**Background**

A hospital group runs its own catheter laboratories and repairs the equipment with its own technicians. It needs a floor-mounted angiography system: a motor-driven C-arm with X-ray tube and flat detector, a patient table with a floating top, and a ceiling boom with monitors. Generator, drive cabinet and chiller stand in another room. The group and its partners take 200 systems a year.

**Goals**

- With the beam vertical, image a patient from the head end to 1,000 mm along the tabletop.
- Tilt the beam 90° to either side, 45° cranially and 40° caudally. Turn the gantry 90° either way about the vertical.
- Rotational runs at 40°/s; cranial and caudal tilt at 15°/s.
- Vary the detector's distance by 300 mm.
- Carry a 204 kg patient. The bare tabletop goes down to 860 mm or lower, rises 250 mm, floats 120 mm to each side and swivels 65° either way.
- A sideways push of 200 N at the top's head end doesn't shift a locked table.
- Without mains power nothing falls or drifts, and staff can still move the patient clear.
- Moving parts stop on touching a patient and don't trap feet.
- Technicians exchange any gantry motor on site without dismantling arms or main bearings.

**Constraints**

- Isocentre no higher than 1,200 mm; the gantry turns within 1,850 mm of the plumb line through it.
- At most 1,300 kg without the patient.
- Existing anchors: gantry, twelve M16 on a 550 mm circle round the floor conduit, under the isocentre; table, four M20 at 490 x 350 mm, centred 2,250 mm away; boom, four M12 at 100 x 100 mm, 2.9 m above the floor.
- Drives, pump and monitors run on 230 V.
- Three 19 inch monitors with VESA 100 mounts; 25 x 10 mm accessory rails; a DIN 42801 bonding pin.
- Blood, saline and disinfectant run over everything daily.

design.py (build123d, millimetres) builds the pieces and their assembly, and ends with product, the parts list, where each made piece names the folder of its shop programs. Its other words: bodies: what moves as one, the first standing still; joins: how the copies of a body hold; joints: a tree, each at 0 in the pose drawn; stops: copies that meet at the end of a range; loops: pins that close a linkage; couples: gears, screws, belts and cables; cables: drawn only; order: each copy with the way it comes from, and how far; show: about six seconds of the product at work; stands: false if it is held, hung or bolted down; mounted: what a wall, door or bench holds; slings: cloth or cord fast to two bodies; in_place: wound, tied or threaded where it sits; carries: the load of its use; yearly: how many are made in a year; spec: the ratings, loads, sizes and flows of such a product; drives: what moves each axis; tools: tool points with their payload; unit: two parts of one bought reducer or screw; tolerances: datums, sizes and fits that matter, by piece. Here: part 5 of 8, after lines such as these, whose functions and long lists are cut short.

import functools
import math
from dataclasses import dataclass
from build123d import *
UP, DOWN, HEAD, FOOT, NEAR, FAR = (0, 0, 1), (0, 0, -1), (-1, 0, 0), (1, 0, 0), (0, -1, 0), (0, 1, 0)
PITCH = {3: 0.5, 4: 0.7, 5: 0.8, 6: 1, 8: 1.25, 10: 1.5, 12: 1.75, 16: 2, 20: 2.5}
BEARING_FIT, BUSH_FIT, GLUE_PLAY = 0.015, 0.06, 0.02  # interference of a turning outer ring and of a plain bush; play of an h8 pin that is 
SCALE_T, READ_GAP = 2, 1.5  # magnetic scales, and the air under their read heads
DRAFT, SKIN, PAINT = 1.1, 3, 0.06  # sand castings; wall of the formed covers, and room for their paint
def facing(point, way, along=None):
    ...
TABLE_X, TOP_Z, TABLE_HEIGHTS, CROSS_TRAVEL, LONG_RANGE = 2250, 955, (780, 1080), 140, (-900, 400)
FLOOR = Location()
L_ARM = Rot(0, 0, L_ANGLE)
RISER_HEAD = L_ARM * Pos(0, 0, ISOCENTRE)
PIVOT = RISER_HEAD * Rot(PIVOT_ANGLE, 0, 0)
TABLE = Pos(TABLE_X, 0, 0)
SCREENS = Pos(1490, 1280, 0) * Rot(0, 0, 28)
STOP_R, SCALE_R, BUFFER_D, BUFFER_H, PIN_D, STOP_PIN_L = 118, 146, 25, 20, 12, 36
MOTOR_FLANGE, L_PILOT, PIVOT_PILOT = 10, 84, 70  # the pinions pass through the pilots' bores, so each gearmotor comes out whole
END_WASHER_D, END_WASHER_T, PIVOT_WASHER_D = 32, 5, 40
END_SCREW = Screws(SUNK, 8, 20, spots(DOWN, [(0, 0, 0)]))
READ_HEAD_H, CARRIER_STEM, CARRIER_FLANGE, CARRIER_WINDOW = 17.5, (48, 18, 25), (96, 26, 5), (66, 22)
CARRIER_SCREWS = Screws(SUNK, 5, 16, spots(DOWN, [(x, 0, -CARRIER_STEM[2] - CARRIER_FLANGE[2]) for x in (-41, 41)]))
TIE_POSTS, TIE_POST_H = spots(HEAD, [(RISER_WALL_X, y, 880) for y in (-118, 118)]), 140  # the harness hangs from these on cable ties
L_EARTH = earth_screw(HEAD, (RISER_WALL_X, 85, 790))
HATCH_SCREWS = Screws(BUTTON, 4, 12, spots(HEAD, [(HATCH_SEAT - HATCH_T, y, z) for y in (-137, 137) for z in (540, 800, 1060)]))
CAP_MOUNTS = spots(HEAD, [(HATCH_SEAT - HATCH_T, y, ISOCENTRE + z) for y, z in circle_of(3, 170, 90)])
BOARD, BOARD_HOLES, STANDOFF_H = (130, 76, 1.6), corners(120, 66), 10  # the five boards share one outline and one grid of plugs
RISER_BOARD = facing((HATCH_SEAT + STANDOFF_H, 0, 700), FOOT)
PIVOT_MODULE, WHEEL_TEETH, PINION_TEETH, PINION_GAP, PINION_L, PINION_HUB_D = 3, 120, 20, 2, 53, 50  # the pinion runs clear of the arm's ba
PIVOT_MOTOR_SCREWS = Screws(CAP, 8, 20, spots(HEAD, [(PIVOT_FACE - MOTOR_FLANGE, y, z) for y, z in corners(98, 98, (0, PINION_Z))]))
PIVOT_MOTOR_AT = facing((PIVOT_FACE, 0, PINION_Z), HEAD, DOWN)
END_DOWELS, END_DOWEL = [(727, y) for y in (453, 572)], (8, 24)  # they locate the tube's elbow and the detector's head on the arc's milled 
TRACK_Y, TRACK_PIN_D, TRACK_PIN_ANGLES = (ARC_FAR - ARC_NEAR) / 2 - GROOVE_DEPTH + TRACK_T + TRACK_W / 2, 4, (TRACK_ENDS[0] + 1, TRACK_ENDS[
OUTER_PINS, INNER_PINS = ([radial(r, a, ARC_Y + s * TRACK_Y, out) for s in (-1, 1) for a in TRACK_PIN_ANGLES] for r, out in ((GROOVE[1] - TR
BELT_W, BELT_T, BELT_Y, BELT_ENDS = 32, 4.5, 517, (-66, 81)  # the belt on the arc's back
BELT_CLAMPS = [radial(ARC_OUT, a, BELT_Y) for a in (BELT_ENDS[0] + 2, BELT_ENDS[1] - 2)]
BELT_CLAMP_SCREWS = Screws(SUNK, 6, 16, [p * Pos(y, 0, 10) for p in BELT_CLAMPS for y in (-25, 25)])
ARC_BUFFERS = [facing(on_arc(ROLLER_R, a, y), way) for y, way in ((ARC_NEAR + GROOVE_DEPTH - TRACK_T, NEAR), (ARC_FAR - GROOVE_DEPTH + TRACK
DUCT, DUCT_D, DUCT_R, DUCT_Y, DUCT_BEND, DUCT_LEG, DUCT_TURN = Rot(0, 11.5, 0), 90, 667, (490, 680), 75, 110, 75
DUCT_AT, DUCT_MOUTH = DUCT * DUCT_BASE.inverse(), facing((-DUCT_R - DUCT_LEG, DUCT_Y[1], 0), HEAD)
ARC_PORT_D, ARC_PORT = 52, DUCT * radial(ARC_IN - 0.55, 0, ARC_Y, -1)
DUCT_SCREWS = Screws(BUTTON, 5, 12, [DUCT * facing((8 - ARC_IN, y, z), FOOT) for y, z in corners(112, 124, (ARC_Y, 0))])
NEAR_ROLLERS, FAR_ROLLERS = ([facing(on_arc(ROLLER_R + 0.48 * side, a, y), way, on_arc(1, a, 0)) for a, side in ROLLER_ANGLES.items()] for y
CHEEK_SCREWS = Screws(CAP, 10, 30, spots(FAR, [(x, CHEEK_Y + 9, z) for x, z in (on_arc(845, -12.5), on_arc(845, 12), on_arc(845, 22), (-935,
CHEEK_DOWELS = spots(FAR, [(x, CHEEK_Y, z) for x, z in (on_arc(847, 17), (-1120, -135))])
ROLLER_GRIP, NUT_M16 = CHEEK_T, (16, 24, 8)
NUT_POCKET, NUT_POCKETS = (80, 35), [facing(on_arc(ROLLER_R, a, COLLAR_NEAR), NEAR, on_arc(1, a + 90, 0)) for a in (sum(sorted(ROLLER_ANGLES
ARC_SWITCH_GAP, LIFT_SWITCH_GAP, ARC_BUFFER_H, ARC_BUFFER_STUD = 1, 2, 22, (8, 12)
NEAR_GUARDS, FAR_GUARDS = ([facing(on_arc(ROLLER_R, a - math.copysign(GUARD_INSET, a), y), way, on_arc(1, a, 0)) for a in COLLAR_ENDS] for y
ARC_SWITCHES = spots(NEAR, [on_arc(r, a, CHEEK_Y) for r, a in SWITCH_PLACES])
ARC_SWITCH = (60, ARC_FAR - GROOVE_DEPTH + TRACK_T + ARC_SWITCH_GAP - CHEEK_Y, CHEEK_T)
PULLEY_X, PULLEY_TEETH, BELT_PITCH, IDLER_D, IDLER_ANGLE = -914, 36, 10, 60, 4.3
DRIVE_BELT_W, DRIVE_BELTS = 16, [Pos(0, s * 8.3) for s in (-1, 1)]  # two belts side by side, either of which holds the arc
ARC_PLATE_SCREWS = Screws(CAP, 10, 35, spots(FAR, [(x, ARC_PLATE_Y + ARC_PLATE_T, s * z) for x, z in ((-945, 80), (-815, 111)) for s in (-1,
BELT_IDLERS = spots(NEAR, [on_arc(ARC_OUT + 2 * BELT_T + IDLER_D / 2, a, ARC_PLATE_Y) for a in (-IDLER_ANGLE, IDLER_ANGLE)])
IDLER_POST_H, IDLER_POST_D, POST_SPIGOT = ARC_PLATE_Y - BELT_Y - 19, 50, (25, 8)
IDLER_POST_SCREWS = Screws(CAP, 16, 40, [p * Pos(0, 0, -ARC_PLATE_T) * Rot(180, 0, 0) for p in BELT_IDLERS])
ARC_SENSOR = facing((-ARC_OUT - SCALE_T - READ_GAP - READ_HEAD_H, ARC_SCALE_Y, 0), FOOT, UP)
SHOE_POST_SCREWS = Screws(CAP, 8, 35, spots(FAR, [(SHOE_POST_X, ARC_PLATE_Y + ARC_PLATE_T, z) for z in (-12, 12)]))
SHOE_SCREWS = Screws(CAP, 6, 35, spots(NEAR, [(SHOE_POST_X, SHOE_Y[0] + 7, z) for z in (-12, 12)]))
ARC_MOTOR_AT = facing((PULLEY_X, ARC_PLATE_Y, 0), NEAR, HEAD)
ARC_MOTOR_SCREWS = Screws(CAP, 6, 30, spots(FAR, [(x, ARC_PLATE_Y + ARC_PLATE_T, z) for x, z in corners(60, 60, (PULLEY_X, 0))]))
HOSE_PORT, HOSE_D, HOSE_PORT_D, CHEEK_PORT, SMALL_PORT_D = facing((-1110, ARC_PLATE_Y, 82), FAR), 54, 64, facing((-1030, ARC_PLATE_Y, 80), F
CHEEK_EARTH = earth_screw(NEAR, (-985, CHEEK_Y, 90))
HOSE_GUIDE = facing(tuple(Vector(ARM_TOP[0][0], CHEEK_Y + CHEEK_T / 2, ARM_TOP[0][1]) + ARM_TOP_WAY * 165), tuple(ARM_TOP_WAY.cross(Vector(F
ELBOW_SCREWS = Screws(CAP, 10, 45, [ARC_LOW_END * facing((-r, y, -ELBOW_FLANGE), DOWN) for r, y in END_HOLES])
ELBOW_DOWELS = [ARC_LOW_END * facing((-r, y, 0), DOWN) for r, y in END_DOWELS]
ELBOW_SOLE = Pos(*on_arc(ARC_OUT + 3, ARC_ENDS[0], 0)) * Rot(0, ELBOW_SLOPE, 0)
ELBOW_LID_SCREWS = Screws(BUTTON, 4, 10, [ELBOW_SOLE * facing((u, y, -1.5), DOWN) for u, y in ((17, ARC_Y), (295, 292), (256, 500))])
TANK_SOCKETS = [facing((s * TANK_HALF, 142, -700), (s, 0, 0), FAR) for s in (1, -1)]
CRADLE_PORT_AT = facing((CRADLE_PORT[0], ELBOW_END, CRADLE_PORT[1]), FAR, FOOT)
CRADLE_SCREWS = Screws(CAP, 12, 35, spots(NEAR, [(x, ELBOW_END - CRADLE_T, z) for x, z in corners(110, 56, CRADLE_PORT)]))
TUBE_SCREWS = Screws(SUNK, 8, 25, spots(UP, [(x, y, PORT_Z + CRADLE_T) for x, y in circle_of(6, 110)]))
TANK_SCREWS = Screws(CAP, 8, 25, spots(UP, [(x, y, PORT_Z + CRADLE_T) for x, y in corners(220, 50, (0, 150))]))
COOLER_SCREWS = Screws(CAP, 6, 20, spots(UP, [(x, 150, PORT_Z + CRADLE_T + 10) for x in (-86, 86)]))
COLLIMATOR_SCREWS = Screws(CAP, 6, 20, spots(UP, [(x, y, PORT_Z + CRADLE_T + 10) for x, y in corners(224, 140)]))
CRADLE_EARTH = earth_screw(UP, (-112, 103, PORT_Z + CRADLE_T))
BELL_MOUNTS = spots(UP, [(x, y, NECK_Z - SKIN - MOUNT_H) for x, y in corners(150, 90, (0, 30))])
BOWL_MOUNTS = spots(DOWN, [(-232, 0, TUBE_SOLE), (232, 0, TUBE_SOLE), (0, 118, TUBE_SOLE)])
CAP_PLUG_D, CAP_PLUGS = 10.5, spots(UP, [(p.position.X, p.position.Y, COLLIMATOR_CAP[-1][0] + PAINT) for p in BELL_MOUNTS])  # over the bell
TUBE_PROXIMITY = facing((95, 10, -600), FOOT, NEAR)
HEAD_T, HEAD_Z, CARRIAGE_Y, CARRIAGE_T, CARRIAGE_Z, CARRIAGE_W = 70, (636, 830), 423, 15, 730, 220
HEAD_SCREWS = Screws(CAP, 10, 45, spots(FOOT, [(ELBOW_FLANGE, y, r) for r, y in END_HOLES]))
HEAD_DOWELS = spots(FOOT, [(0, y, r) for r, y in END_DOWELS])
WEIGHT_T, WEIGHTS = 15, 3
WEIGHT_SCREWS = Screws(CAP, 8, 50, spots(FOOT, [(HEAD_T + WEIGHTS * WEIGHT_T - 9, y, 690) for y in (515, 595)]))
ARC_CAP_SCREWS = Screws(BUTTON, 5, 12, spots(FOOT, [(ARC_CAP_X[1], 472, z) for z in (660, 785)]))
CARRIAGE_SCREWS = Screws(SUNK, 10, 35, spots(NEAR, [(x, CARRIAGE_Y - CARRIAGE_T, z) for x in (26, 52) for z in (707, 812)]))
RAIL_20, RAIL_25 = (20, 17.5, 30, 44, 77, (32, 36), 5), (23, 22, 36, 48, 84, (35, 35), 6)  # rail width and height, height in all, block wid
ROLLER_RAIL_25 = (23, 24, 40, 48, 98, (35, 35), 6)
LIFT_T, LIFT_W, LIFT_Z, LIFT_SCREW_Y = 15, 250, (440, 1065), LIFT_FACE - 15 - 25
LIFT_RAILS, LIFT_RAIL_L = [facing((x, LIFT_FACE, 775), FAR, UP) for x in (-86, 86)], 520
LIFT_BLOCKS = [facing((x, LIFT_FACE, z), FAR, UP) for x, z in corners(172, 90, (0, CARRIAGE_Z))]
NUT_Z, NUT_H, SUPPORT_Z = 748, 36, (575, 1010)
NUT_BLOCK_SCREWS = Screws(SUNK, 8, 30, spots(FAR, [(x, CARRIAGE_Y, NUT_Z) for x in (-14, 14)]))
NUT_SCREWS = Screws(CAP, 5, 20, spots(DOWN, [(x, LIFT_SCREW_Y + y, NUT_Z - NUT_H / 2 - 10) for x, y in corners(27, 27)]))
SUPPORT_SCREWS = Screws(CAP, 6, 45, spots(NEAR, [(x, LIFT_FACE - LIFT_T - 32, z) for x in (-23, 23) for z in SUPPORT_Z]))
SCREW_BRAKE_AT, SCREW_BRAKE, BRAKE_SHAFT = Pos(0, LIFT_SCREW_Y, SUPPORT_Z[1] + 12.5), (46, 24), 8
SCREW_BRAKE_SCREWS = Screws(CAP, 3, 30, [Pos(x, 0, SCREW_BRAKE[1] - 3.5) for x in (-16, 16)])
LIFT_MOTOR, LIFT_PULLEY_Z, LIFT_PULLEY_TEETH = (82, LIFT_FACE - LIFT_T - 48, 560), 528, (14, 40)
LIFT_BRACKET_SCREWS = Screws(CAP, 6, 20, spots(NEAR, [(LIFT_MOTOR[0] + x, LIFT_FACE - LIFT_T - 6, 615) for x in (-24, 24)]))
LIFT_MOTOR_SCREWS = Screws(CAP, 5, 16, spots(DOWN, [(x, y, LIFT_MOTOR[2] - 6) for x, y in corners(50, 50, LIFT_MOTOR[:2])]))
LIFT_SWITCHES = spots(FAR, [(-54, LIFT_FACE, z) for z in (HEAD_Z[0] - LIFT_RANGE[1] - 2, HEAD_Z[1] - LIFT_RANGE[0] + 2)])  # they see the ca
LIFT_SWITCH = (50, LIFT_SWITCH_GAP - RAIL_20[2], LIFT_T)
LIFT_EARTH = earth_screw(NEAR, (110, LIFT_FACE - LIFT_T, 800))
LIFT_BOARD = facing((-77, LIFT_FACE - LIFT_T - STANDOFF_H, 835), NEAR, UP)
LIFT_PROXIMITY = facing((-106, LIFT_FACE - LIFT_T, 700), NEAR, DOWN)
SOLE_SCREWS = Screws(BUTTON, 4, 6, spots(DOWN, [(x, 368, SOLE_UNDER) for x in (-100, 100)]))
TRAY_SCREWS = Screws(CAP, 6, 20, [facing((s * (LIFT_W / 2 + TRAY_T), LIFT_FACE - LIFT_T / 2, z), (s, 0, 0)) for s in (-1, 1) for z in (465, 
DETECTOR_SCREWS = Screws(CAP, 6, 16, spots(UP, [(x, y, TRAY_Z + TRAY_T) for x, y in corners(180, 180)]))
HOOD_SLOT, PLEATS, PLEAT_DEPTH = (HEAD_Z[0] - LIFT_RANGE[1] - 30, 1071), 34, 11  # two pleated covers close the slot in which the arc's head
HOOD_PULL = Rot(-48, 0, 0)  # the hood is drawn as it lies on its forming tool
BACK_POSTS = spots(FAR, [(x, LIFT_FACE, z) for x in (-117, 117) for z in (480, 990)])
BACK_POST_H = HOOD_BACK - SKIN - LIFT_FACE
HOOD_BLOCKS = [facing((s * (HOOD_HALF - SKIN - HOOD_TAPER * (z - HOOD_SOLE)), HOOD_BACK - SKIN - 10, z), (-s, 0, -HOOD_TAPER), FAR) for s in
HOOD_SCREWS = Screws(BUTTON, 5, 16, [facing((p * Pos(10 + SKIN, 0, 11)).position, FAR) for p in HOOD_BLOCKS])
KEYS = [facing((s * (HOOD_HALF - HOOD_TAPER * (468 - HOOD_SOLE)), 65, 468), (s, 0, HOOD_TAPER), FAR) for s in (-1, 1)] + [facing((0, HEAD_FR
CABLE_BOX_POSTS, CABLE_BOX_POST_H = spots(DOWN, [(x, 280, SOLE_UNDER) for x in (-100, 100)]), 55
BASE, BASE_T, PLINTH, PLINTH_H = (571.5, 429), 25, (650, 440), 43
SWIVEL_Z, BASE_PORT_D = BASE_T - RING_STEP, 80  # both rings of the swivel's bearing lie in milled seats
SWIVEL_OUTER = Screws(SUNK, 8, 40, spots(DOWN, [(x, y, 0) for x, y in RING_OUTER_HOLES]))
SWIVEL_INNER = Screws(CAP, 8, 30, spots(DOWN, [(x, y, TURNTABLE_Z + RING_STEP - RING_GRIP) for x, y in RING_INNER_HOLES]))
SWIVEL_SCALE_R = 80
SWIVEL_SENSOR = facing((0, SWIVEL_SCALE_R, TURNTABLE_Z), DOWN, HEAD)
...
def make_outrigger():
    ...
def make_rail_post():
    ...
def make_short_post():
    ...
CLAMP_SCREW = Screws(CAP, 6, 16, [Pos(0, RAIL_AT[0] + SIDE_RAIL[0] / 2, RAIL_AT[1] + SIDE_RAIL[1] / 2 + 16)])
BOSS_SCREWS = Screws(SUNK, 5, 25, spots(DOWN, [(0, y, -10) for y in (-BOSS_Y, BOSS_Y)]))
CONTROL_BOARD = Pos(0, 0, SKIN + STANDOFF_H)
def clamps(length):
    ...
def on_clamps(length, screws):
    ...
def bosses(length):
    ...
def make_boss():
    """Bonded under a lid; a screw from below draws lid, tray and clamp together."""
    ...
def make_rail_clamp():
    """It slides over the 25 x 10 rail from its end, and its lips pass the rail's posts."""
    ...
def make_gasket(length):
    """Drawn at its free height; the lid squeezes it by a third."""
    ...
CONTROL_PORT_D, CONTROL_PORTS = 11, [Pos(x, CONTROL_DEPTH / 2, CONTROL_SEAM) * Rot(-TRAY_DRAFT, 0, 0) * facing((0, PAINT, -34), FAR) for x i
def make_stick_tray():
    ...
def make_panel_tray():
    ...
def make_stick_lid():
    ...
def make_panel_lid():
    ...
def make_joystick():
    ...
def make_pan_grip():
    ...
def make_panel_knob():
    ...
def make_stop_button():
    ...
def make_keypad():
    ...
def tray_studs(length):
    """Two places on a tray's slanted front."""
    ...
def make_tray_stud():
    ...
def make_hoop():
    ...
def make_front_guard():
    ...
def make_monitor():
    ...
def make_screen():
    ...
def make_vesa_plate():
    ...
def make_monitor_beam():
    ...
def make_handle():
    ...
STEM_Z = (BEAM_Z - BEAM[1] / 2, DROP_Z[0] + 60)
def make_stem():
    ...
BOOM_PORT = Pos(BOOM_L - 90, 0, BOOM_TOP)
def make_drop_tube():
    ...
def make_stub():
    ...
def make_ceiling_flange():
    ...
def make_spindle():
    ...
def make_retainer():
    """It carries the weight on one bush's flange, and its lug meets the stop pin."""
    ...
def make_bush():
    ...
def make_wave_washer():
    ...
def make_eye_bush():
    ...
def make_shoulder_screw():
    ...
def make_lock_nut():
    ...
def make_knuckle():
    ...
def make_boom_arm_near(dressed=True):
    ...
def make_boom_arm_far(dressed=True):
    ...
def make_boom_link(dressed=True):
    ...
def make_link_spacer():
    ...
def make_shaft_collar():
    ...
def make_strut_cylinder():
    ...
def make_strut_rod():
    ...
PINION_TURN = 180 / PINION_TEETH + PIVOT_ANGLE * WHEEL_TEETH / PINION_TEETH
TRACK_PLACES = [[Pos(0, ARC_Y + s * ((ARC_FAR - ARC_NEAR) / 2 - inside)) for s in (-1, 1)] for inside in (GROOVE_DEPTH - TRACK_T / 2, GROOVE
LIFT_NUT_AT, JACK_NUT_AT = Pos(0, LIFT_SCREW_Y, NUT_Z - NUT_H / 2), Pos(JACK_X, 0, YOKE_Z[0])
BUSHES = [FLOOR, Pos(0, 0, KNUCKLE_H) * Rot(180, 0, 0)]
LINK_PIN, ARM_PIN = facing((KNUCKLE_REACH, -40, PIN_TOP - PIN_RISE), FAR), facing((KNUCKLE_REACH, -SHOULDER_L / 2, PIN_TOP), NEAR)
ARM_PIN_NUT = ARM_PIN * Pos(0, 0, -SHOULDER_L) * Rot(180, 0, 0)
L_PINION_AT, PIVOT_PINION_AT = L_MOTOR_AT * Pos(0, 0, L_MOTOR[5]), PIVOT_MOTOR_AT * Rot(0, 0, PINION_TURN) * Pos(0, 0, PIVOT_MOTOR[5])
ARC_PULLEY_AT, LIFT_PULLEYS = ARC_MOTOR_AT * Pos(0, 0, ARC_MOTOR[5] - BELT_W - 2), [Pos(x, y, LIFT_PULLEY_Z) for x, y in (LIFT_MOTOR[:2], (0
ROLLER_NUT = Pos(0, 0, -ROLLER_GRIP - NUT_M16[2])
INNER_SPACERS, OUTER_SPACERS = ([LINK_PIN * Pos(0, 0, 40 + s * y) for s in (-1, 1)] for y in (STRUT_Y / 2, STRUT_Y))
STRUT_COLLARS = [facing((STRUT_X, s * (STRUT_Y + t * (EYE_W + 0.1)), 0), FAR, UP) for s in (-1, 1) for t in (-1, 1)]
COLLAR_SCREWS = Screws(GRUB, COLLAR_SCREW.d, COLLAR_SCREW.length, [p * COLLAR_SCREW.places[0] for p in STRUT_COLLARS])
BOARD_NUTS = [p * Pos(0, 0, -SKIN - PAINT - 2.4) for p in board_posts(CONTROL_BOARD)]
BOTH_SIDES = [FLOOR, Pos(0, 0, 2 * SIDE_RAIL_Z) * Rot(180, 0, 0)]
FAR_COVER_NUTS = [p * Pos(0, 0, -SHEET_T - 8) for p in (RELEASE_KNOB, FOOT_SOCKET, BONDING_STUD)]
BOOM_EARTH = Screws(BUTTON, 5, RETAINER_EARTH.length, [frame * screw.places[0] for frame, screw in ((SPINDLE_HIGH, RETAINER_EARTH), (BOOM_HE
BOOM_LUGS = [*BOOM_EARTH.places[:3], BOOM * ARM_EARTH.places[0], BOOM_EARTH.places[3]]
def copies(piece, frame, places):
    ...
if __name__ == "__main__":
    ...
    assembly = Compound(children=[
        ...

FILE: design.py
        RISER_HEAD * PIVOT_MOTOR_AT * make_gearmotor(PIVOT_MOTOR, MOTOR_FLANGE, PIVOT_PILOT),  # Pivot gearmotor-1
        RISER_HEAD * PIVOT_MOTOR_AT * Rot(0, 0, PINION_TURN) * make_pinion_shaft(PIVOT_MOTOR, PINION_L, PIVOT_WASHER_D),  # Pivot gearmotor shaft-1
        RISER_HEAD * PIVOT_PINION_AT * make_pivot_pinion(),  # Pivot pinion-1
        RISER_HEAD * PIVOT_PINION_AT * make_pivot_washer(),  # Pivot pinion washer-1
        *set_of(RISER_HEAD * PIVOT_PINION_AT, END_SCREW),  # Pivot pinion screw
        *set_of(RISER_HEAD, PIVOT_MOTOR_SCREWS),  # Pivot gearmotor screw
        L_ARM * L_EARTH.places[0] * make_earth_lug(),  # Earth lug
        *set_of(L_ARM, L_EARTH),  # Earth screw
        *copies(make_post(8, TIE_POST_H, 12, 13), L_ARM, TIE_POSTS),  # Harness tie post
        L_ARM * make_hatch(),  # Riser hatch-1
        *copies(make_post(3, STANDOFF_H, 5, 5.5), L_ARM, board_posts(RISER_BOARD)),  # Riser board post
        L_ARM * RISER_BOARD * make_gantry_board(),  # Gantry board-1
        *set_of(L_ARM, board_screws(RISER_BOARD)),  # Board screw
        *copies(make_mount(), L_ARM, CAP_MOUNTS),  # Riser cap mount
        *set_of(L_ARM, HATCH_SCREWS),  # Riser hatch screw
        L_ARM * make_riser_cap(),  # Riser cap-1
        *set_of(L_ARM, CAP_SCREWS),  # Riser cap screw
        *copies(make_roller(), PIVOT, NEAR_ROLLERS),  # Near track roller
        *copies(make_nut(*NUT_M16), PIVOT, [p * ROLLER_NUT for p in NEAR_ROLLERS]),  # Roller nut
        *copies(make_pocket_plug(), PIVOT, NUT_POCKETS),  # Roller pocket plug
        *copies(make_groove_guard(), PIVOT, NEAR_GUARDS),  # Groove guard
        *set_of(PIVOT, guard_screws(NEAR_GUARDS)),  # Groove guard screw
        *copies(make_dowel(10, 30), PIVOT, [p * Pos(0, 0, -15) for p in CHEEK_DOWELS]),  # Cheek dowel
        PIVOT * make_arc(),  # C-arc-1
        *copies(make_side_track(), PIVOT, TRACK_PLACES[0]),  # Side track
        *copies(make_outer_track(), PIVOT, TRACK_PLACES[1]),  # Outer track
        *copies(make_inner_track(), PIVOT, TRACK_PLACES[1]),  # Inner track
        *copies(make_dowel(TRACK_PIN_D, 16), PIVOT, OUTER_PINS),  # Outer track pin
        *copies(make_dowel(TRACK_PIN_D, 26), PIVOT, INNER_PINS),  # Inner track pin
        *copies(make_dowel(*END_DOWEL), PIVOT, [p * Pos(0, 0, -END_DOWEL[1] / 2) for p in ELBOW_DOWELS + HEAD_DOWELS]),  # Arc end dowel
        *copies(make_buffer(ARC_BUFFER_H, *ARC_BUFFER_STUD), PIVOT, ARC_BUFFERS),  # Arc buffer
        PIVOT * make_arc_belt(),  # Arc belt-1
        PIVOT * make_arc_scale(),  # Arc scale-1
        *copies(make_belt_clamp(), PIVOT, BELT_CLAMPS),  # Belt clamp
        *set_of(PIVOT, BELT_CLAMP_SCREWS),  # Belt clamp screw
        PIVOT * make_cheek(),  # Collar cheek-1
        *copies(make_roller(), PIVOT, FAR_ROLLERS),  # Far track roller
        *copies(make_nut(*NUT_M16), PIVOT, [p * ROLLER_NUT for p in FAR_ROLLERS]),  # Roller nut
        *copies(make_groove_guard(), PIVOT, FAR_GUARDS),  # Groove guard
        *set_of(PIVOT, guard_screws(FAR_GUARDS)),  # Groove guard screw

        *copies(make_limit_switch(*ARC_SWITCH), PIVOT, ARC_SWITCHES),  # Arc limit switch
        PIVOT * CHEEK_EARTH.places[0] * make_earth_lug(),  # Earth lug
        *set_of(PIVOT, CHEEK_EARTH),  # Earth screw
        PIVOT * HOSE_PORT * make_tube_plug(HOSE_PORT_D + 8, HOSE_PORT_D, HOSE_D + 1),  # Cheek hose fitting-1
        PIVOT * HOSE_GUIDE * make_hose_guide(),  # Hose guide-1
        PIVOT * CHEEK_PORT * make_grommet(SMALL_PORT_D),  # Cheek grommet-1
        *set_of(PIVOT, CHEEK_SCREWS),  # Cheek screw
        PIVOT * make_arc_drive_plate(),  # Arc drive plate-1
        PIVOT * ARC_MOTOR_AT * make_gearmotor(ARC_MOTOR),  # Arc gearmotor-1
        PIVOT * ARC_MOTOR_AT * make_pulley_shaft(),  # Arc gearmotor shaft-1
        *set_of(PIVOT, ARC_MOTOR_SCREWS),  # Arc gearmotor screw
        PIVOT * ARC_PULLEY_AT * make_pulley(PULLEY_TEETH, BELT_PITCH, BELT_W + 2, 20, ARC_SET_SCREW),  # Arc pulley-1
        *set_of(PIVOT * ARC_PULLEY_AT, ARC_SET_SCREW),  # Arc pulley set screw
        *copies(make_idler_post(), PIVOT, BELT_IDLERS),  # Belt idler post
        *set_of(PIVOT, IDLER_POST_SCREWS),  # Belt idler post screw
        PIVOT * make_shoe_post(),  # Shoe post-1
        *set_of(PIVOT, SHOE_POST_SCREWS),  # Shoe post screw
        PIVOT * make_belt_shoe(),  # Belt shoe-1
        *set_of(PIVOT, SHOE_SCREWS),  # Belt shoe screw
        PIVOT * ARC_SENSOR * make_read_head(READ_HEAD_H),  # Arc encoder head-1
        *set_of(PIVOT, sensor_screws(ARC_SENSOR)),  # Sensor screw
        *copies(make_idler_axle(), PIVOT, [p * Pos(0, 0, IDLER_POST_H) for p in BELT_IDLERS]),  # Belt idler axle
        *copies(make_belt_idler(), PIVOT, [p * Pos(0, 0, IDLER_POST_H) for p in BELT_IDLERS]),  # Belt idler
        *copies(make_drive_belt(), PIVOT, DRIVE_BELTS),  # Arc drive belt
        *set_of(PIVOT, ARC_PLATE_SCREWS),  # Arc drive plate screw
        PIVOT * ARC_PORT * make_grommet(ARC_PORT_D),  # Arc grommet-1
        PIVOT * DUCT_AT * make_duct(),  # Cable duct-1
        *set_of(PIVOT, DUCT_SCREWS),  # Cable duct screw
        PIVOT * DUCT_AT * DUCT_MOUTH * make_tube_plug(DUCT_D - 1, DUCT_D - 10, HOSE_D + 1),  # Duct hose fitting-1
        PIVOT * make_elbow(),  # Tube elbow-1
        *set_of(PIVOT, ELBOW_SCREWS),  # Tube elbow screw
        PIVOT * ELBOW_SOLE * make_elbow_lid(),  # Elbow lid-1
        *set_of(PIVOT, ELBOW_LID_SCREWS),  # Elbow lid screw
        PIVOT * make_cradle(),  # Tube cradle-1
        *set_of(PIVOT, CRADLE_SCREWS),  # Tube cradle screw
        PIVOT * CRADLE_EARTH.places[0] * make_earth_lug(),  # Earth lug
        *set_of(PIVOT, CRADLE_EARTH),  # Earth screw
        PIVOT * make_xray_tube(),  # X-ray tube-1
        *set_of(PIVOT, TUBE_SCREWS),  # X-ray tube screw
        PIVOT * make_tank(),  # High-voltage tank-1
        *set_of(PIVOT, TANK_SCREWS),  # Tank screw
        PIVOT * TANK_SOCKETS[0] * make_tank_plug(),  # Tank power plug-1
        PIVOT * TANK_SOCKETS[1] * make_tank_plug(),  # Tank control plug-1
        PIVOT * CRADLE_PORT_AT * make_port_liner(),  # Cradle port liner-1
        PIVOT * make_cooler(),  # Heat exchanger-1
        *set_of(PIVOT, COOLER_SCREWS),  # Heat exchanger screw
        PIVOT * make_collimator(),  # Collimator-1
        *set_of(PIVOT, COLLIMATOR_SCREWS),  # Collimator screw
        PIVOT * TUBE_PROXIMITY * make_proximity_unit(),  # Proximity unit
        *set_of(PIVOT, sensor_screws(TUBE_PROXIMITY)),  # Sensor screw
        *copies(make_sensing_mount(), PIVOT, BELL_MOUNTS),  # Tube bell mount
        *copies(make_sensing_mount(), PIVOT, BOWL_MOUNTS),  # Tube bowl mount
        PIVOT * make_tube_bell(),  # Tube bell cover-1
        *set_of(PIVOT, BELL_SCREWS),  # Tube bell screw
        PIVOT * make_tube_band(),  # Tube contact band-1
        PIVOT * make_collimator_cap(),  # Collimator cap-1
        *copies(make_tube_plug(CAP_PLUG_D + 2, CAP_PLUG_D, high=1), PIVOT, CAP_PLUGS),  # Collimator cap plug
        PIVOT * make_tube_bowl(),  # Tube bowl cover-1
        *set_of(PIVOT, BOWL_SCREWS),  # Tube bowl screw
        PIVOT * make_arc_head(),  # Arc head-1
        *set_of(PIVOT, HEAD_SCREWS),  # Arc head screw
        *copies(make_trim_weight(), PIVOT, [Pos(k * WEIGHT_T, 0) for k in range(WEIGHTS - 1)]),  # Trim weight
        PIVOT * make_end_weight(),  # End weight-1
        *set_of(PIVOT, WEIGHT_SCREWS),  # Trim weight screw
        PIVOT * make_arc_cap(),  # Arc cap-1
        *set_of(PIVOT, ARC_CAP_SCREWS),  # Arc cap screw
        PIVOT * make_arc_bumper(),  # Arc bumper-1
        PIVOT * make_lift_plate(),  # Lift plate-1
        *copies(make_rail(RAIL_20, LIFT_RAIL_L), PIVOT, LIFT_RAILS),  # Lift rail
        *set_of(PIVOT, LIFT_RAIL_SCREWS),  # Lift rail screw
        *copies(make_block(RAIL_20), PIVOT, LIFT_BLOCKS),  # Lift rail block
        *copies(make_limit_switch(*LIFT_SWITCH), PIVOT, LIFT_SWITCHES),  # Lift limit switch
        PIVOT * LIFT_EARTH.places[0] * make_earth_lug(),  # Earth lug
        *set_of(PIVOT, LIFT_EARTH),  # Earth screw
        PIVOT * Pos(0, LIFT_SCREW_Y) * make_lift_screw(),  # Lift ball screw-1
        PIVOT * LIFT_NUT_AT * make_ball_nut(16, 28, 48, 10, 32, moved(LIFT_NUT_AT.inverse(), NUT_SCREWS)),  # Lift ball nut-1
        *copies(make_screw_support(), PIVOT, [Pos(0, LIFT_SCREW_Y, SUPPORT_Z[0])]),  # Lift screw support
        PIVOT * make_nut_block(),  # Nut block-1
        *set_of(PIVOT, NUT_SCREWS),  # Lift nut screw
        PIVOT * Pos(0, LIFT_SCREW_Y, SUPPORT_Z[1]) * make_screw_support(braked=True),  # Lift screw end support-1
        PIVOT * SCREW_BRAKE_AT * make_screw_brake(),  # Lift screw brake-1
        PIVOT * SCREW_BRAKE_AT * make_screw_brake_hub(),  # Lift screw brake hub-1
        *set_of(PIVOT * SCREW_BRAKE_AT, SCREW_BRAKE_SCREWS),  # Lift brake screw
        PIVOT * LIFT_PULLEYS[1] * make_pulley(LIFT_PULLEY_TEETH[1], 5, 16, 10, LIFT_SET_SCREWS[1]),  # Lift screw pulley-1
        *set_of(PIVOT * LIFT_PULLEYS[1], LIFT_SET_SCREWS[1]),  # Lift screw set screw
        *set_of(PIVOT, SUPPORT_SCREWS),  # Lift support screw
        PIVOT * make_motor_bracket(),  # Lift motor bracket-1
        *set_of(PIVOT, LIFT_BRACKET_SCREWS),  # Lift bracket screw
        PIVOT * Pos(LIFT_MOTOR) * make_lift_motor(),  # Lift motor-1
        PIVOT * Pos(LIFT_MOTOR) * make_lift_rotor(),  # Lift motor rotor-1
        PIVOT * LIFT_PULLEYS[0] * make_pulley(LIFT_PULLEY_TEETH[0], 5, 16, 10, LIFT_SET_SCREWS[0]),  # Lift motor pulley-1
        *set_of(PIVOT * LIFT_PULLEYS[0], LIFT_SET_SCREWS[0]),  # Lift motor set screw
        *set_of(PIVOT, LIFT_MOTOR_SCREWS),  # Lift motor screw
        PIVOT * make_lift_belt(),  # Lift belt-1
        *copies(make_post(3, STANDOFF_H, 6, 5.5), PIVOT, board_posts(LIFT_BOARD)),  # Board post
        PIVOT * LIFT_BOARD * make_lift_board(),  # Lift board-1
        *set_of(PIVOT, board_screws(LIFT_BOARD)),  # Board screw
        PIVOT * LIFT_PROXIMITY * make_proximity_unit(),  # Proximity unit
        *set_of(PIVOT, sensor_screws(LIFT_PROXIMITY)),  # Sensor screw
        PIVOT * make_carriage_plate(),  # Lift carriage plate-1
        *set_of(PIVOT, LIFT_BLOCK_SCREWS),  # Lift block screw
        *set_of(PIVOT, NUT_BLOCK_SCREWS),  # Nut block screw
        *copies(make_post(5, BACK_POST_H, 8, 10), PIVOT, BACK_POSTS),  # Hood back post
        PIVOT * make_hood_back(),  # Hood back-1
        *set_of(PIVOT, BACK_SCREWS),  # Hood back screw
        PIVOT * make_hood_bumper(),  # Hood bumper-1
        PIVOT * make_bellows(HOOD_SLOT[0], HEAD_Z[0]),  # Lower bellows-1
        PIVOT * make_bellows(HEAD_Z[1], HOOD_SLOT[1]),  # Upper bellows-1
        *set_of(PIVOT, CARRIAGE_SCREWS),  # Lift carriage screw
        PIVOT * make_detector(),  # Flat detector-1
        PIVOT * make_detector_skirt(),  # Detector skirt-1
        PIVOT * make_skirt_gasket(),  # Skirt gasket-1
        PIVOT * make_detector_tray(),  # Detector tray-1
        PIVOT * make_hood_sole(),  # Hood sole-1
        *set_of(PIVOT, SOLE_SCREWS),  # Hood sole screw
        *set_of(PIVOT, DETECTOR_SCREWS),  # Detector screw
        PIVOT * make_contact_strip(),  # Detector contact strip-1
        PIVOT * make_side_edge(),  # Detector side edge-1
        PIVOT * make_detector_rim(),  # Detector rim-1
        *copies(make_post(4, CABLE_BOX_POST_H, 6, 8), PIVOT, CABLE_BOX_POSTS),  # Cable box post
        PIVOT * make_cable_box(),  # Cable box-1
        *set_of(PIVOT, CABLE_BOX_SCREWS),  # Cable box screw
        *set_of(PIVOT, TRAY_SCREWS),  # Detector tray screw
        PIVOT * HOOD_PULL.inverse() * make_hood(),  # Lift hood-1
        *copies(make_hood_block(), PIVOT, HOOD_BLOCKS),  # Hood block
        PIVOT * make_hood_rim(),  # Hood rim-1
        *copies(make_key(), PIVOT, KEYS),  # Detector key
        *set_of(PIVOT, HOOD_SCREWS),  # Hood screw
        TABLE * make_turntable(),  # Turntable-1
        TABLE * SWIVEL_STOP * make_dowel(BIG_PIN_D, BIG_PIN_L),  # Swivel stop pin-1
        TABLE * SWIVEL_SENSOR * make_read_head(READ_HEAD_H),  # Swivel encoder head-1
        *set_of(TABLE, sensor_screws(SWIVEL_SENSOR)),  # Sensor screw
        TABLE * SWIVEL_SENSOR * make_head_carrier(),  # Head carrier
        *set_of(TABLE * SWIVEL_SENSOR, CARRIER_SCREWS),  # Carrier screw
        TABLE * Pos(0, 0, SWIVEL_Z) * make_ring_outer(tapped_holes=True),  # Swivel bearing outer-1
        TABLE * Pos(0, 0, SWIVEL_Z) * make_ring_inner(),  # Swivel bearing inner-1
        *set_of(TABLE, SWIVEL_INNER),  # Turntable screw
        TABLE * make_table_base(),  # Table base-1
        TABLE * Pos(0, 0, BASE_T) * make_scale(SWIVEL_SCALE_R),  # Swivel scale-1
        TABLE * make_index_sector(),  # Index sector-1
        *copies(make_index_bush(), TABLE, INDEX_BUSHES),  # Index bush
        *set_of(TABLE, SECTOR_SCREWS),  # Index sector screw
        *copies(make_post(4, PLINTH_POST_H, 8, 8), TABLE, PLINTH_POSTS),  # Plinth post
        TABLE * make_plinth(),  # Plinth-1
        *set_of(TABLE, PLINTH_SCREWS),  # Plinth screw
        *set_of(TABLE, SWIVEL_OUTER),  # Swivel bearing screw
        TABLE * LOCK_AT * make_lock_case(),  # Swivel lock-1
        TABLE * LOCK_AT * make_lock_bolt(),  # Swivel lock bolt-1
        TABLE * TABLE_PORT * make_grommet(PORT_D),  # Turntable grommet-1
        TABLE * TABLE_SOCKET * make_table_socket(),  # Table socket-1
        *set_of(TABLE, TABLE_SOCKET_SCREWS),  # Table socket screw
        TABLE * TURNTABLE_EARTH.places[0] * make_earth_lug(),  # Earth lug
        *set_of(TABLE, TURNTABLE_EARTH),  # Earth screw
        TABLE * JACK_AT * make_gearmotor(JACK_MOTOR, MOTOR_FLANGE),  # Table gearmotor-1
        TABLE * JACK_AT * make_jack_hub(),  # Table gearmotor hub-1
        *set_of(TABLE, JACK_SCREWS),  # Table gearmotor screw
        TABLE * make_column_foot(),  # Column foot-1
        TABLE * make_column(),  # Column-1
        TABLE * COLUMN_PORT * make_grommet(PORT_D),  # Column grommet-1
        *copies(make_rail(ROLLER_RAIL_25, RISE_RAIL_L, RISE_PITCH), TABLE, RISE_RAILS),  # Column rail
        *set_of(TABLE, RISE_RAIL_SCREWS),  # Column rail screw
        *copies(make_block(ROLLER_RAIL_25), TABLE, RISE_BLOCKS),  # Column rail block
        *set_of(TABLE, COLUMN_SCREWS),  # Column screw
        *copies(make_post(3, STANDOFF_H, 6, 5.5), TABLE, board_posts(TABLE_BOARD)),  # Board post
        TABLE * TABLE_BOARD * make_table_board(),  # Table board-1
        *set_of(TABLE, board_screws(TABLE_BOARD)),  # Board screw
        TABLE * PROP_AT * make_table_prop(),  # Table prop-1
        TABLE * PROP_AT * make_nut(PROP_D, 30, 18),  # Table prop nut-1
        TABLE * JACK_AT * make_jack_screw(),  # Table ball screw-1
        TABLE * JACK_NUT_AT * make_ball_nut(32, 50, 84, 12, 48, moved(JACK_NUT_AT.inverse(), JACK_NUT_SCREWS)),  # Table ball nut-1
        *set_of(TABLE * JACK_AT, JACK_SET_SCREW),  # Table screw set screw
        TABLE * make_yoke(),  # Yoke-1
        TABLE * make_yoke_shim(),  # Yoke shim-1
        *set_of(TABLE, JACK_NUT_SCREWS),  # Table nut screw
        TABLE * make_side_plate_near(),  # Side plate near-1
        TABLE * make_side_plate_far(),  # Side plate far-1
        *set_of(TABLE, RISE_BLOCK_SCREWS),  # Column block screw
        *set_of(TABLE, YOKE_SCREWS),  # Yoke screw
        TABLE * make_head_plate(),  # Head plate-1
        *copies(make_post(5, DECK_POST_H, 8, 10), TABLE, DECK_POSTS),  # Deck post
        TABLE * make_cover_deck(),  # Cover deck-1
        TABLE * make_deck_kerb(),  # Deck kerb-1
        *set_of(TABLE, DECK_SCREWS),  # Cover deck screw
        *set_of(TABLE, HEAD_PLATE_SCREWS),  # Head plate screw
        TABLE * Pos(*HEAD_CABLE, HEAD_PLATE_TOP) * make_tube_plug(HEAD_CABLE_D + 8, HEAD_CABLE_D, 28),  # Head plate gland-1
        TABLE * HEAD_EARTH.places[0] * make_earth_lug(),  # Earth lug
        *set_of(TABLE, HEAD_EARTH),  # Earth screw
        *copies(make_rail(RAIL_25, CROSS_RAIL_L), TABLE, CROSS_RAILS),  # Cross rail
        *set_of(TABLE, CROSS_RAIL_SCREWS),  # Cross rail screw
        *copies(make_block(RAIL_25), TABLE, CROSS_BLOCKS),  # Cross rail block
        TABLE * CROSS_BRAKE * make_rail(RAIL_25, BRAKE_RAIL_L),  # Cross brake rail-1
        TABLE * CROSS_BRAKE * make_rail_brake(),  # Cross brake-1
        TABLE * CROSS_SCALE * make_scale_tape(2 * CROSS_TRAVEL + SCALE_OVER),  # Cross scale-1
        TABLE * make_pedestal_lip(),  # Pedestal lip-1
        *copies(make_buffer(), TABLE, CROSS_BUFFERS),  # Cross buffer
        TABLE * make_saddle(),  # Saddle-1
        TABLE * CROSS_STOP * make_dowel(BIG_PIN_D, CROSS_PIN_L),  # Cross stop pin-1
        *copies(make_block(RAIL_25), TABLE, LONG_BLOCKS),  # Long rail block
        TABLE * LONG_BRAKE * make_rail_brake(),  # Long brake-1
        *copies(make_dowel(BIG_PIN_D, BIG_PIN_L), TABLE, LONG_STOPS),  # Long stop pin
        *copies(make_read_head(SADDLE_SENSOR_H), TABLE, [CROSS_SENSOR, LONG_SENSOR]),  # Saddle encoder head
        *set_of(TABLE, sensor_screws(CROSS_SENSOR, LONG_SENSOR)),  # Sensor screw
        TABLE * SADDLE_PORT * make_grommet(SADDLE_PORT_D),  # Saddle grommet-1
        TABLE * SADDLE_EARTH.places[0] * make_earth_lug(),  # Earth lug
        *set_of(TABLE, SADDLE_EARTH),  # Earth screw
        *set_of(TABLE, LONG_BLOCK_SCREWS),  # Long block screw
        *set_of(TABLE, CROSS_BLOCK_SCREWS),  # Cross block screw
        TABLE * make_chain_trough(),  # Chain trough-1
        *set_of(TABLE, TROUGH_SCREWS),  # Chain trough screw
        TABLE * make_frame_beam_near(),  # Frame beam near-1
        *copies(make_end_bar(), TABLE, [Pos(END_BAR_X[1], 0)]),  # Frame end bar
        TABLE * make_frame_beam_far(),  # Frame beam far-1
        *copies(make_rail(RAIL_25, LONG_RAIL_L), TABLE, LONG_RAILS),  # Long rail
        *set_of(TABLE, LONG_RAIL_SCREWS),  # Long rail screw
        TABLE * make_tabletop(),  # Tabletop-1
        *set_of(TABLE, TOP_SCREWS),  # Tabletop screw
        TABLE * LONG_SCALE * make_scale_tape(LONG_RANGE[1] - LONG_RANGE[0] + SCALE_OVER),  # Long scale-1
        TABLE * CHAIN_POST * make_post(5, CHAIN_POST_H, 8, 10),  # Chain post-1
        TABLE * Pos(END_BAR_X[0], 0) * make_end_bar(),  # Frame head bar-1
        *set_of(TABLE, END_BAR_SCREWS),  # End bar screw
        *copies(make_buffer(), TABLE, LONG_BUFFERS),  # Long buffer
        *copies(make_outrigger(), TABLE, BOTH_SIDES),  # Rail outrigger

        *set_of(TABLE, OUTRIGGER_SCREWS),  # Outrigger screw
        *copies(make_earth_lug(), TABLE, BEAM_EARTH.places),  # Earth lug
        *set_of(TABLE, BEAM_EARTH),  # Earth screw
        *copies(make_earth_lug(), TABLE, RAIL_EARTH.places),  # Earth lug
        *set_of(TABLE, RAIL_EARTH),  # Earth screw
        *copies(make_short_post(), TABLE, TIP_POSTS + ROOT_POSTS),  # Short rail post
        *copies(make_rail_post(), TABLE, RAIL_POSTS),  # Side rail post
        *copies(make_side_rail(), TABLE, BOTH_SIDES),  # Side rail
        *set_of(TABLE, SIDE_RAIL_SCREWS),  # Side rail screw
        *set_of(TABLE, RAIL_TIP_SCREWS),  # Rail tip screw
        TABLE * make_mattress(),  # Mattress-1
        TABLE * make_blue_cover_near(),  # Blue cover near-1
        *copies(make_joiner(), TABLE, BLUE_JOINERS),  # Blue cover joiner
        *set_of(TABLE, half_of(BLUE_JOINER_SCREWS, -1)),  # Blue seam screw
        TABLE * make_blue_cover_far(),  # Blue cover far-1
        TABLE * RELEASE_KNOB * make_release_knob(),  # Lock release knob-1
        TABLE * FOOT_SOCKET * make_foot_socket(),  # Footswitch socket-1
        TABLE * BONDING_STUD * make_bonding_stud(),  # Bonding stud-1
        *copies(make_nut(16, 24, 8), TABLE, FAR_COVER_NUTS),  # Far cover nut
        *set_of(TABLE, half_of(BLUE_JOINER_SCREWS, 1)),  # Blue seam screw
        *set_of(TABLE, BLUE_SCREWS),  # Blue cover screw
        TABLE * make_grey_cover_near(),  # Grey cover near-1
        *copies(make_joiner(), TABLE, GREY_JOINERS),  # Grey cover joiner
        *set_of(TABLE, half_of(GREY_JOINER_SCREWS, -1)),  # Grey seam screw
        TABLE * make_grey_cover_far(),  # Grey cover far-1
        *set_of(TABLE, half_of(GREY_JOINER_SCREWS, 1)),  # Grey seam screw
        *set_of(TABLE, GREY_SCREWS),  # Grey cover screw
        TABLE * make_top_cover_near(),  # Top cover near-1
        TABLE * make_top_cover_far(),  # Top cover far-1
        *set_of(TABLE, TIER_SCREWS),  # Top cover screw
        TABLE * FOOTSWITCH * make_footswitch(),  # Footswitch-1
        PANEL * make_panel_tray(),  # Panel tray-1
        *copies(make_grommet(CONTROL_PORT_D), PANEL, CONTROL_PORTS[:1]),  # Panel grommet
        *copies(make_post(3, STANDOFF_H, 6, 5.5), PANEL, board_posts(CONTROL_BOARD)),  # Control board post
        *copies(make_nut(3, 5.5, 2.4), PANEL, BOARD_NUTS),  # Control board nut
        PANEL * CONTROL_BOARD * make_panel_board(),  # Panel board-1
        *set_of(PANEL, board_screws(CONTROL_BOARD)),  # Board screw
        PANEL * make_gasket(PANEL_L),  # Panel gasket-1
        PANEL * make_panel_lid(),  # Panel lid-1
        *copies(make_boss(), PANEL, bosses(PANEL_L)),  # Panel boss
        *copies(make_panel_knob(), PANEL, KNOBS),  # Collimator stick
        PANEL * STOP_BUTTON * make_stop_button(),  # Emergency stop button-1
        *copies(make_nut(16, 24, 8), PANEL, [p * Pos(0, 0, -PAINT - SKIN - 8) for p in (*KNOBS, STOP_BUTTON)]),  # Panel nut
        PANEL * KEYPAD * make_keypad(),  # Panel keypad-1
        *copies(make_tray_stud(), PANEL, tray_studs(PANEL_L)),  # Tray stud
        *copies(make_rail_clamp(), PANEL, clamps(PANEL_L)),  # Panel clamp
        *set_of(PANEL, on_clamps(PANEL_L, BOSS_SCREWS)),  # Control lid screw
        *set_of(PANEL, on_clamps(PANEL_L, CLAMP_SCREW)),  # Control clamp screw
        STICK_BOX * make_stick_tray(),  # Stick box tray-1
        *copies(make_tray_stud(), STICK_BOX, tray_studs(STICK_BOX_L)),  # Tray stud
        *copies(make_grommet(CONTROL_PORT_D), STICK_BOX, CONTROL_PORTS),  # Stick box grommet
        *copies(make_post(3, STANDOFF_H, 6, 5.5), STICK_BOX, board_posts(CONTROL_BOARD)),  # Control board post
        *copies(make_nut(3, 5.5, 2.4), STICK_BOX, BOARD_NUTS),  # Control board nut
        STICK_BOX * CONTROL_BOARD * make_stick_box_board(),  # Stick box board-1
        *set_of(STICK_BOX, board_screws(CONTROL_BOARD)),  # Board screw
        STICK_BOX * make_gasket(STICK_BOX_L),  # Stick box gasket-1
        STICK_BOX * make_stick_lid(),  # Stick box lid-1
        *copies(make_boss(), STICK_BOX, bosses(STICK_BOX_L)),  # Stick box boss
        *copies(make_joystick(), STICK_BOX, STICKS),  # Joystick
        STICK_BOX * PAN_GRIP * make_pan_grip(),  # Pan grip-1
        *copies(make_nut(16, 24, 8), STICK_BOX, [p * Pos(0, 0, -PAINT - SKIN - 8) for p in (*STICKS, PAN_GRIP)]),  # Joystick nut
        *copies(make_hoop(), STICK_BOX, HOOPS),  # Guard hoop
        STICK_BOX * FRONT_GUARD * make_front_guard(),  # Front guard-1
        *copies(make_nut(*NUT_M5), STICK_BOX, [p * Pos(0, 0, PAINT) for p in GUARD_FEET]),  # Guard top nut
        *copies(make_nut(*NUT_M5), STICK_BOX, [p * Pos(0, 0, -SKIN - NUT_M5[2]) for p in GUARD_FEET]),  # Guard nut
        *copies(make_rail_clamp(), STICK_BOX, clamps(STICK_BOX_L)),  # Stick box clamp
        *set_of(STICK_BOX, on_clamps(STICK_BOX_L, BOSS_SCREWS)),  # Control lid screw
        *set_of(STICK_BOX, on_clamps(STICK_BOX_L, CLAMP_SCREW)),  # Control clamp screw
        SPINDLE_HIGH * make_ceiling_flange(),  # Ceiling flange-1
        SPINDLE_HIGH * make_stub(),  # Ceiling stub-1
        SPINDLE_HIGH * make_spindle(),  # Stub spindle-1
        *copies(make_wave_washer(), FLOOR, [SPINDLE_HIGH, SPINDLE_LOW]),  # Boom wave washer
        BOOM_HEAD * make_knuckle(),  # Boom head-1
        *copies(make_bush(), BOOM_HEAD, BUSHES),  # Boom head bush
        BOOM_HEAD * BOOM_STOPS[0] * Pos(0, 0, -BOOM_PIN_DEPTH) * make_dowel(BOOM_PIN_D, BOOM_PIN_L),  # Boom stop pin-1
        SPINDLE_HIGH * make_retainer(),  # Stub retainer-1
        *set_of(SPINDLE_HIGH, RETAINER_SCREWS),  # Retainer screw
        SPINDLE_HIGH * Pos(0, 0, JOURNAL_L + RETAINER_T) * make_grommet(SPINDLE_BORE, 1.5),  # Stub grommet-1
        *copies(make_earth_lug(), FLOOR, BOOM_LUGS),  # Boom earth lug
        *set_of(FLOOR, BOOM_EARTH),  # Boom earth screw
        LINK * make_boom_link(),  # Boom link-1
        STRUTS[0] * make_strut_cylinder(),  # Gas spring near-1
        STRUTS[0] * make_strut_rod(),  # Gas spring rod near-1
        STRUTS[1] * make_strut_cylinder(),  # Gas spring far-1
        STRUTS[1] * make_strut_rod(),  # Gas spring rod far-1
        *copies(make_link_spacer(), BOOM_HEAD, INNER_SPACERS),  # Link spacer
        BOOM_HEAD * LINK_PIN * make_dowel(PIN_D, 80),  # Boom head link pin-1
        KNUCKLE * make_knuckle(),  # Drop knuckle-1
        *copies(make_bush(), KNUCKLE, BUSHES),  # Knuckle bush
        KNUCKLE * BOOM_STOPS[1] * Pos(0, 0, -BOOM_PIN_DEPTH) * make_dowel(BOOM_PIN_D, BOOM_PIN_L),  # Monitor stop pin-1
        *copies(make_link_spacer(), KNUCKLE, INNER_SPACERS),  # Knuckle spacer
        *copies(make_link_spacer(), KNUCKLE, OUTER_SPACERS),  # Knuckle outer spacer
        KNUCKLE * LINK_PIN * make_dowel(PIN_D, 80),  # Knuckle link pin-1
        BOOM * make_boom_arm_near(),  # Boom arm near-1
        BOOM * make_boom_arm_far(),  # Boom arm far-1
        BOOM * BOOM_PORT * make_grommet(BOOM_PORT_D),  # Boom arm grommet-1
        *copies(make_eye_bush(), BOOM, EYE_BUSHES[0] + EYE_BUSHES[1]),  # Eye bush
        *set_of(BOOM, ARM_EARTH),  # Boom arm earth screw
        BOOM_HEAD * ARM_PIN * make_shoulder_screw(),  # Boom head pin-1
        *copies(make_lock_nut(), FLOOR, [BOOM_HEAD * ARM_PIN_NUT, KNUCKLE * ARM_PIN_NUT]),  # Boom pin nut
        KNUCKLE * ARM_PIN * make_shoulder_screw(),  # Knuckle pin-1
        *set_of(BOOM_HEAD, PIN_SET_SCREW),  # Boom pin set screw
        *set_of(KNUCKLE, PIN_SET_SCREW),  # Boom pin set screw
        *copies(make_shaft_collar(), BOOM, STRUT_COLLARS),  # Gas spring collar
        BOOM * facing((STRUT_X, -50, 0), FAR) * make_dowel(PIN_D, 100),  # Gas spring pin-1
        BOOM * LIFT_STOP * facing((0, -50, 0), FAR) * make_dowel(PIN_D - GLUE_PLAY, 100),  # Boom lift stop pin-1
        *set_of(BOOM, COLLAR_SCREWS),  # Gas spring collar screw
        SCREENS * make_monitor_beam(),  # Monitor beam-1
        *copies(make_vesa_plate(), SCREENS, MONITORS),  # Monitor plate
        SCREENS * make_handle(),  # Monitor handle-1
        SCREENS * Pos(0, DROP_Y) * make_stem(),  # Monitor stem-1
        SCREENS * Pos(0, DROP_Y) * make_drop_tube(),  # Drop tube-1
        SPINDLE_LOW * make_spindle(),  # Drop spindle-1
        *copies(make_tube_plug(HANDLE_D, HANDLE_D - 4), SCREENS, [Pos(s * HANDLE_HALF, BEAM_Y, HANDLE_Z[1]) for s in (-1, 1)]),  # Handle plug
        SCREENS * facing((0, DROP_Y, STEM_Z[0]), DOWN) * make_tube_plug(STEM_D - 2, STEM_D - 8, 24),  # Stem plug-1
        SPINDLE_LOW * make_retainer(),  # Drop retainer-1
        *set_of(SPINDLE_LOW, RETAINER_SCREWS),  # Retainer screw
        SPINDLE_LOW * Pos(0, 0, JOURNAL_L + RETAINER_T) * make_grommet(SPINDLE_BORE, 1.5),  # Drop grommet-1
        *copies(make_monitor(), SCREENS, MONITORS),  # Monitor
        *copies(make_screen(), SCREENS, MONITORS),  # Monitor screen
        *set_of(SCREENS, MONITOR_SCREWS),  # Monitor screw
    ])

# ---- The product
S235, S355, C45, GEAR_STEEL, SPRING_STEEL, DC01, S304, IRON = "mild steel S235", "structural steel S355", "steel C45", "alloy steel 42CrMo4", "spring steel", "steel DC01", "stainless steel 304", "ductile iron"
POM, A356, AL6061, AL6063, AL5052, ABS, PETG, EPDM, FR4 = "acetal (POM)", "aluminium A356", "aluminium 6061-T6", "aluminium 6063-T6", "aluminium 5052-H32", "ABS", "PETG", "rubber EPDM", "FR4"
WHITE, BLUE, PALE, GREY, DARK, BLACK, OFF_WHITE, CARBON = (f"{colour} paint" for colour in ("#e2e3e6", "#9dbde0", "#d0cfcf", "#8f9194", "#3a3c3f", "#1c1c1e", "#e8e6dc", "#202224"))
WHITE_PLASTIC, BLUE_PLASTIC, GREY_PLASTIC, DARK_PLASTIC, RED_PLASTIC, MATTRESS, GREEN = (f"{colour} plastic" for colour in ("#e2e3e6", "#9dbde0", "#74787a", "#3a3c3f", "#c0281e", "#a3acb2", "#1f6b3a"))
BLUE_RUBBER, LIGHT_RUBBER, PALE_RUBBER, DARK_RUBBER, BLACK_RUBBER = "#9dbde0 plastic", "#e6e6e6 plastic", "#d0cfcf plastic", "#3a3c3f plastic", "black rubber"
STEEL, ZINC, BLACKENED, STAINLESS, ALUMINIUM = "steel", "zinc steel", "blackened steel", "stainless steel", "aluminium"

SLEWING_RING = "sealed crossed-roller slewing ring bearing 330 x 472 x 30, gear module 4, 116 teeth"
PIVOT_BEARING, SWIVEL_BEARING = "sealed crossed-roller bearing 220 x 295 x 25", "sealed crossed-roller bearing 220 x 295 x 25, tapped outer ring"
L_GEARMOTOR = "servo gearmotor 70 N m, 400 W 230 V, worm gearbox 280:1 with slip clutch, brake 1.3 N m, encoder"
# Either of the pivot's brakes holds the arm alone; the gearmotor is drawn for service only with the arm hanging at its lowest
PIVOT_GEARMOTOR = "servo gearmotor 165 N m, 750 W 230 V, bevel planetary gearbox 75:1, two independent brakes of 3.2 N m, absolute encoder"
ARC_GEARMOTOR = "servo gearmotor 58 N m, 400 W 230 V, bevel planetary gearbox 50:1, brake 1.9 N m, absolute encoder"
JACK_GEARMOTOR = "servo gearmotor 11 N m, 400 W 230 V, worm gearbox 12.5:1 with thrust bearing, brake 1.3 N m, absolute encoder"
LIFT_SERVO = "servo motor 150 W 230 V, brake 0.6 N m, absolute encoder"
SAFETY_BRAKE = "spring-applied brake 1 N m, 24 V 0.35 A, with incremental encoder"
LIFT_BALL_SCREW, JACK_BALL_SCREW = "ball screw 16 x 5 with nut and ball bearing end supports BK12 and BF12", "ball screw 32 x 5 with nut, backup nut and end stop"
# Each of the top's brakes holds 1200 N, twice the drag of a 204 kg patient who is slid across; a battery lets the pan grip free them when the mains fail
GUIDE_20, GUIDE_25, BRAKED_GUIDE = "profile rail guide size 20", "profile rail guide size 25, black-chromed, with sealed blocks", "profile rail guide size 25, black-chromed, with spring-applied wedge brake element 1200 N, IP67, 24 V 0.6 A"
ROLLER_GUIDE = "profile rail roller guide size 25, static rating 57 kN a block"
SWIVEL_LOCK, BELT_IDLER = "solenoid locking bolt, 12 mm hardened and tapered, spring-thrown, stroke 14, with position switch and Bowden release, 24 V 0.6 A", "flanged belt idler 60 x 34 on ball bearings, M12 stud"
GAS_SPRING, LCD = "gas spring 14/28, 2150 N, with friction lock", "19 inch medical monitor, 230 V 50 W"


def each(*names):
    return [f"{name}-{k + 1}" for name in names for k in range(COUNT[name])]


def moving_with(body):
    """The copies in one body; a piece that several bodies have is numbered in their order."""
    before = list(BODIES.values())[:list(BODIES).index(body)]
    return [f"{name}-{sum(pieces.get(name, 0) for pieces in before) + k + 1}" for name, count in BODIES[body].items() for k in range(count)]


def point(frame, *at):
    return list((frame * Pos(*at)).position)


def way(frame, direction):
    return list((Location((0, 0, 0), frame.orientation) * Pos(direction)).position)


def made(folder, material, finish):
    return {"folder": folder, "material": material, "finish": finish}


def bought(name, finish=None, **more):
    return {"bought": name, **({"finish": finish} if finish else {}), **more}


def male(d, length, start=0, pitch=None):
    return [{"male": True, "d": d, "pitch": pitch or PITCH[d], "from": [0, 0, -start], "to": [0, 0, -length]}]


def female(d, depth, places, start=0):
    return [{"male": False, "d": d, "pitch": PITCH[d], "from": point(p, 0, 0, -start), "to": point(p, 0, 0, -start - depth)} for p in places]


def block_threads(rail):
    return female(rail[6], 10, block_screws(rail, [FLOOR], 0, 0).places)


def end_thread(motor):
    return female(END_SCREW.d, 16.5, moved(Pos(0, 0, motor[5]), END_SCREW).places, END_WASHER_T + 1)


def set_thread(screw, long):
    return female(screw.d, long, screw.places, screw.length - long)


def hard_pin(d, length):
    return bought(f"hardened dowel pin ISO 8734, {d} x {length}", STEEL, material="hardened steel")


def code_ring(r, form="ring"):
    return bought(f"axial magnetic code {form} {2 * r - 10} x {2 * r + 10} x {SCALE_T} on a flat steel carrier, absolute code", DARK_PLASTIC, grams=round(0.7 * r))


def buffer(high, stud, long=10):
    return bought(f"steel-cored urethane stop pin {BUFFER_D} x {high}, M{stud} stud", BLACK_RUBBER, material="TPU", grams=60, threads=male(stud, long))


def grommet(hole):
    return bought(f"push-in rubber grommet for a {hole} mm hole", BLACK_RUBBER, material="rubber EPDM")


def limit_switch(length, back, plate, senses):
    return bought(f"inductive limit switch M12 x {length} with lock nut, {senses}, 24 V", STAINLESS, grams=25, threads=male(12, plate, pitch=1))


def post(d, high, stud):
    return bought(f"hexagon spacer M{d} x {high:g}, male and female", ZINC, threads=male(d, stud) + female(d, min(3 * d, high - 2), [Pos(0, 0, high)]))


def put(frame, direction, travel, *copies):
    return {"put": list(copies), "from": way(frame, direction), "travel": travel}
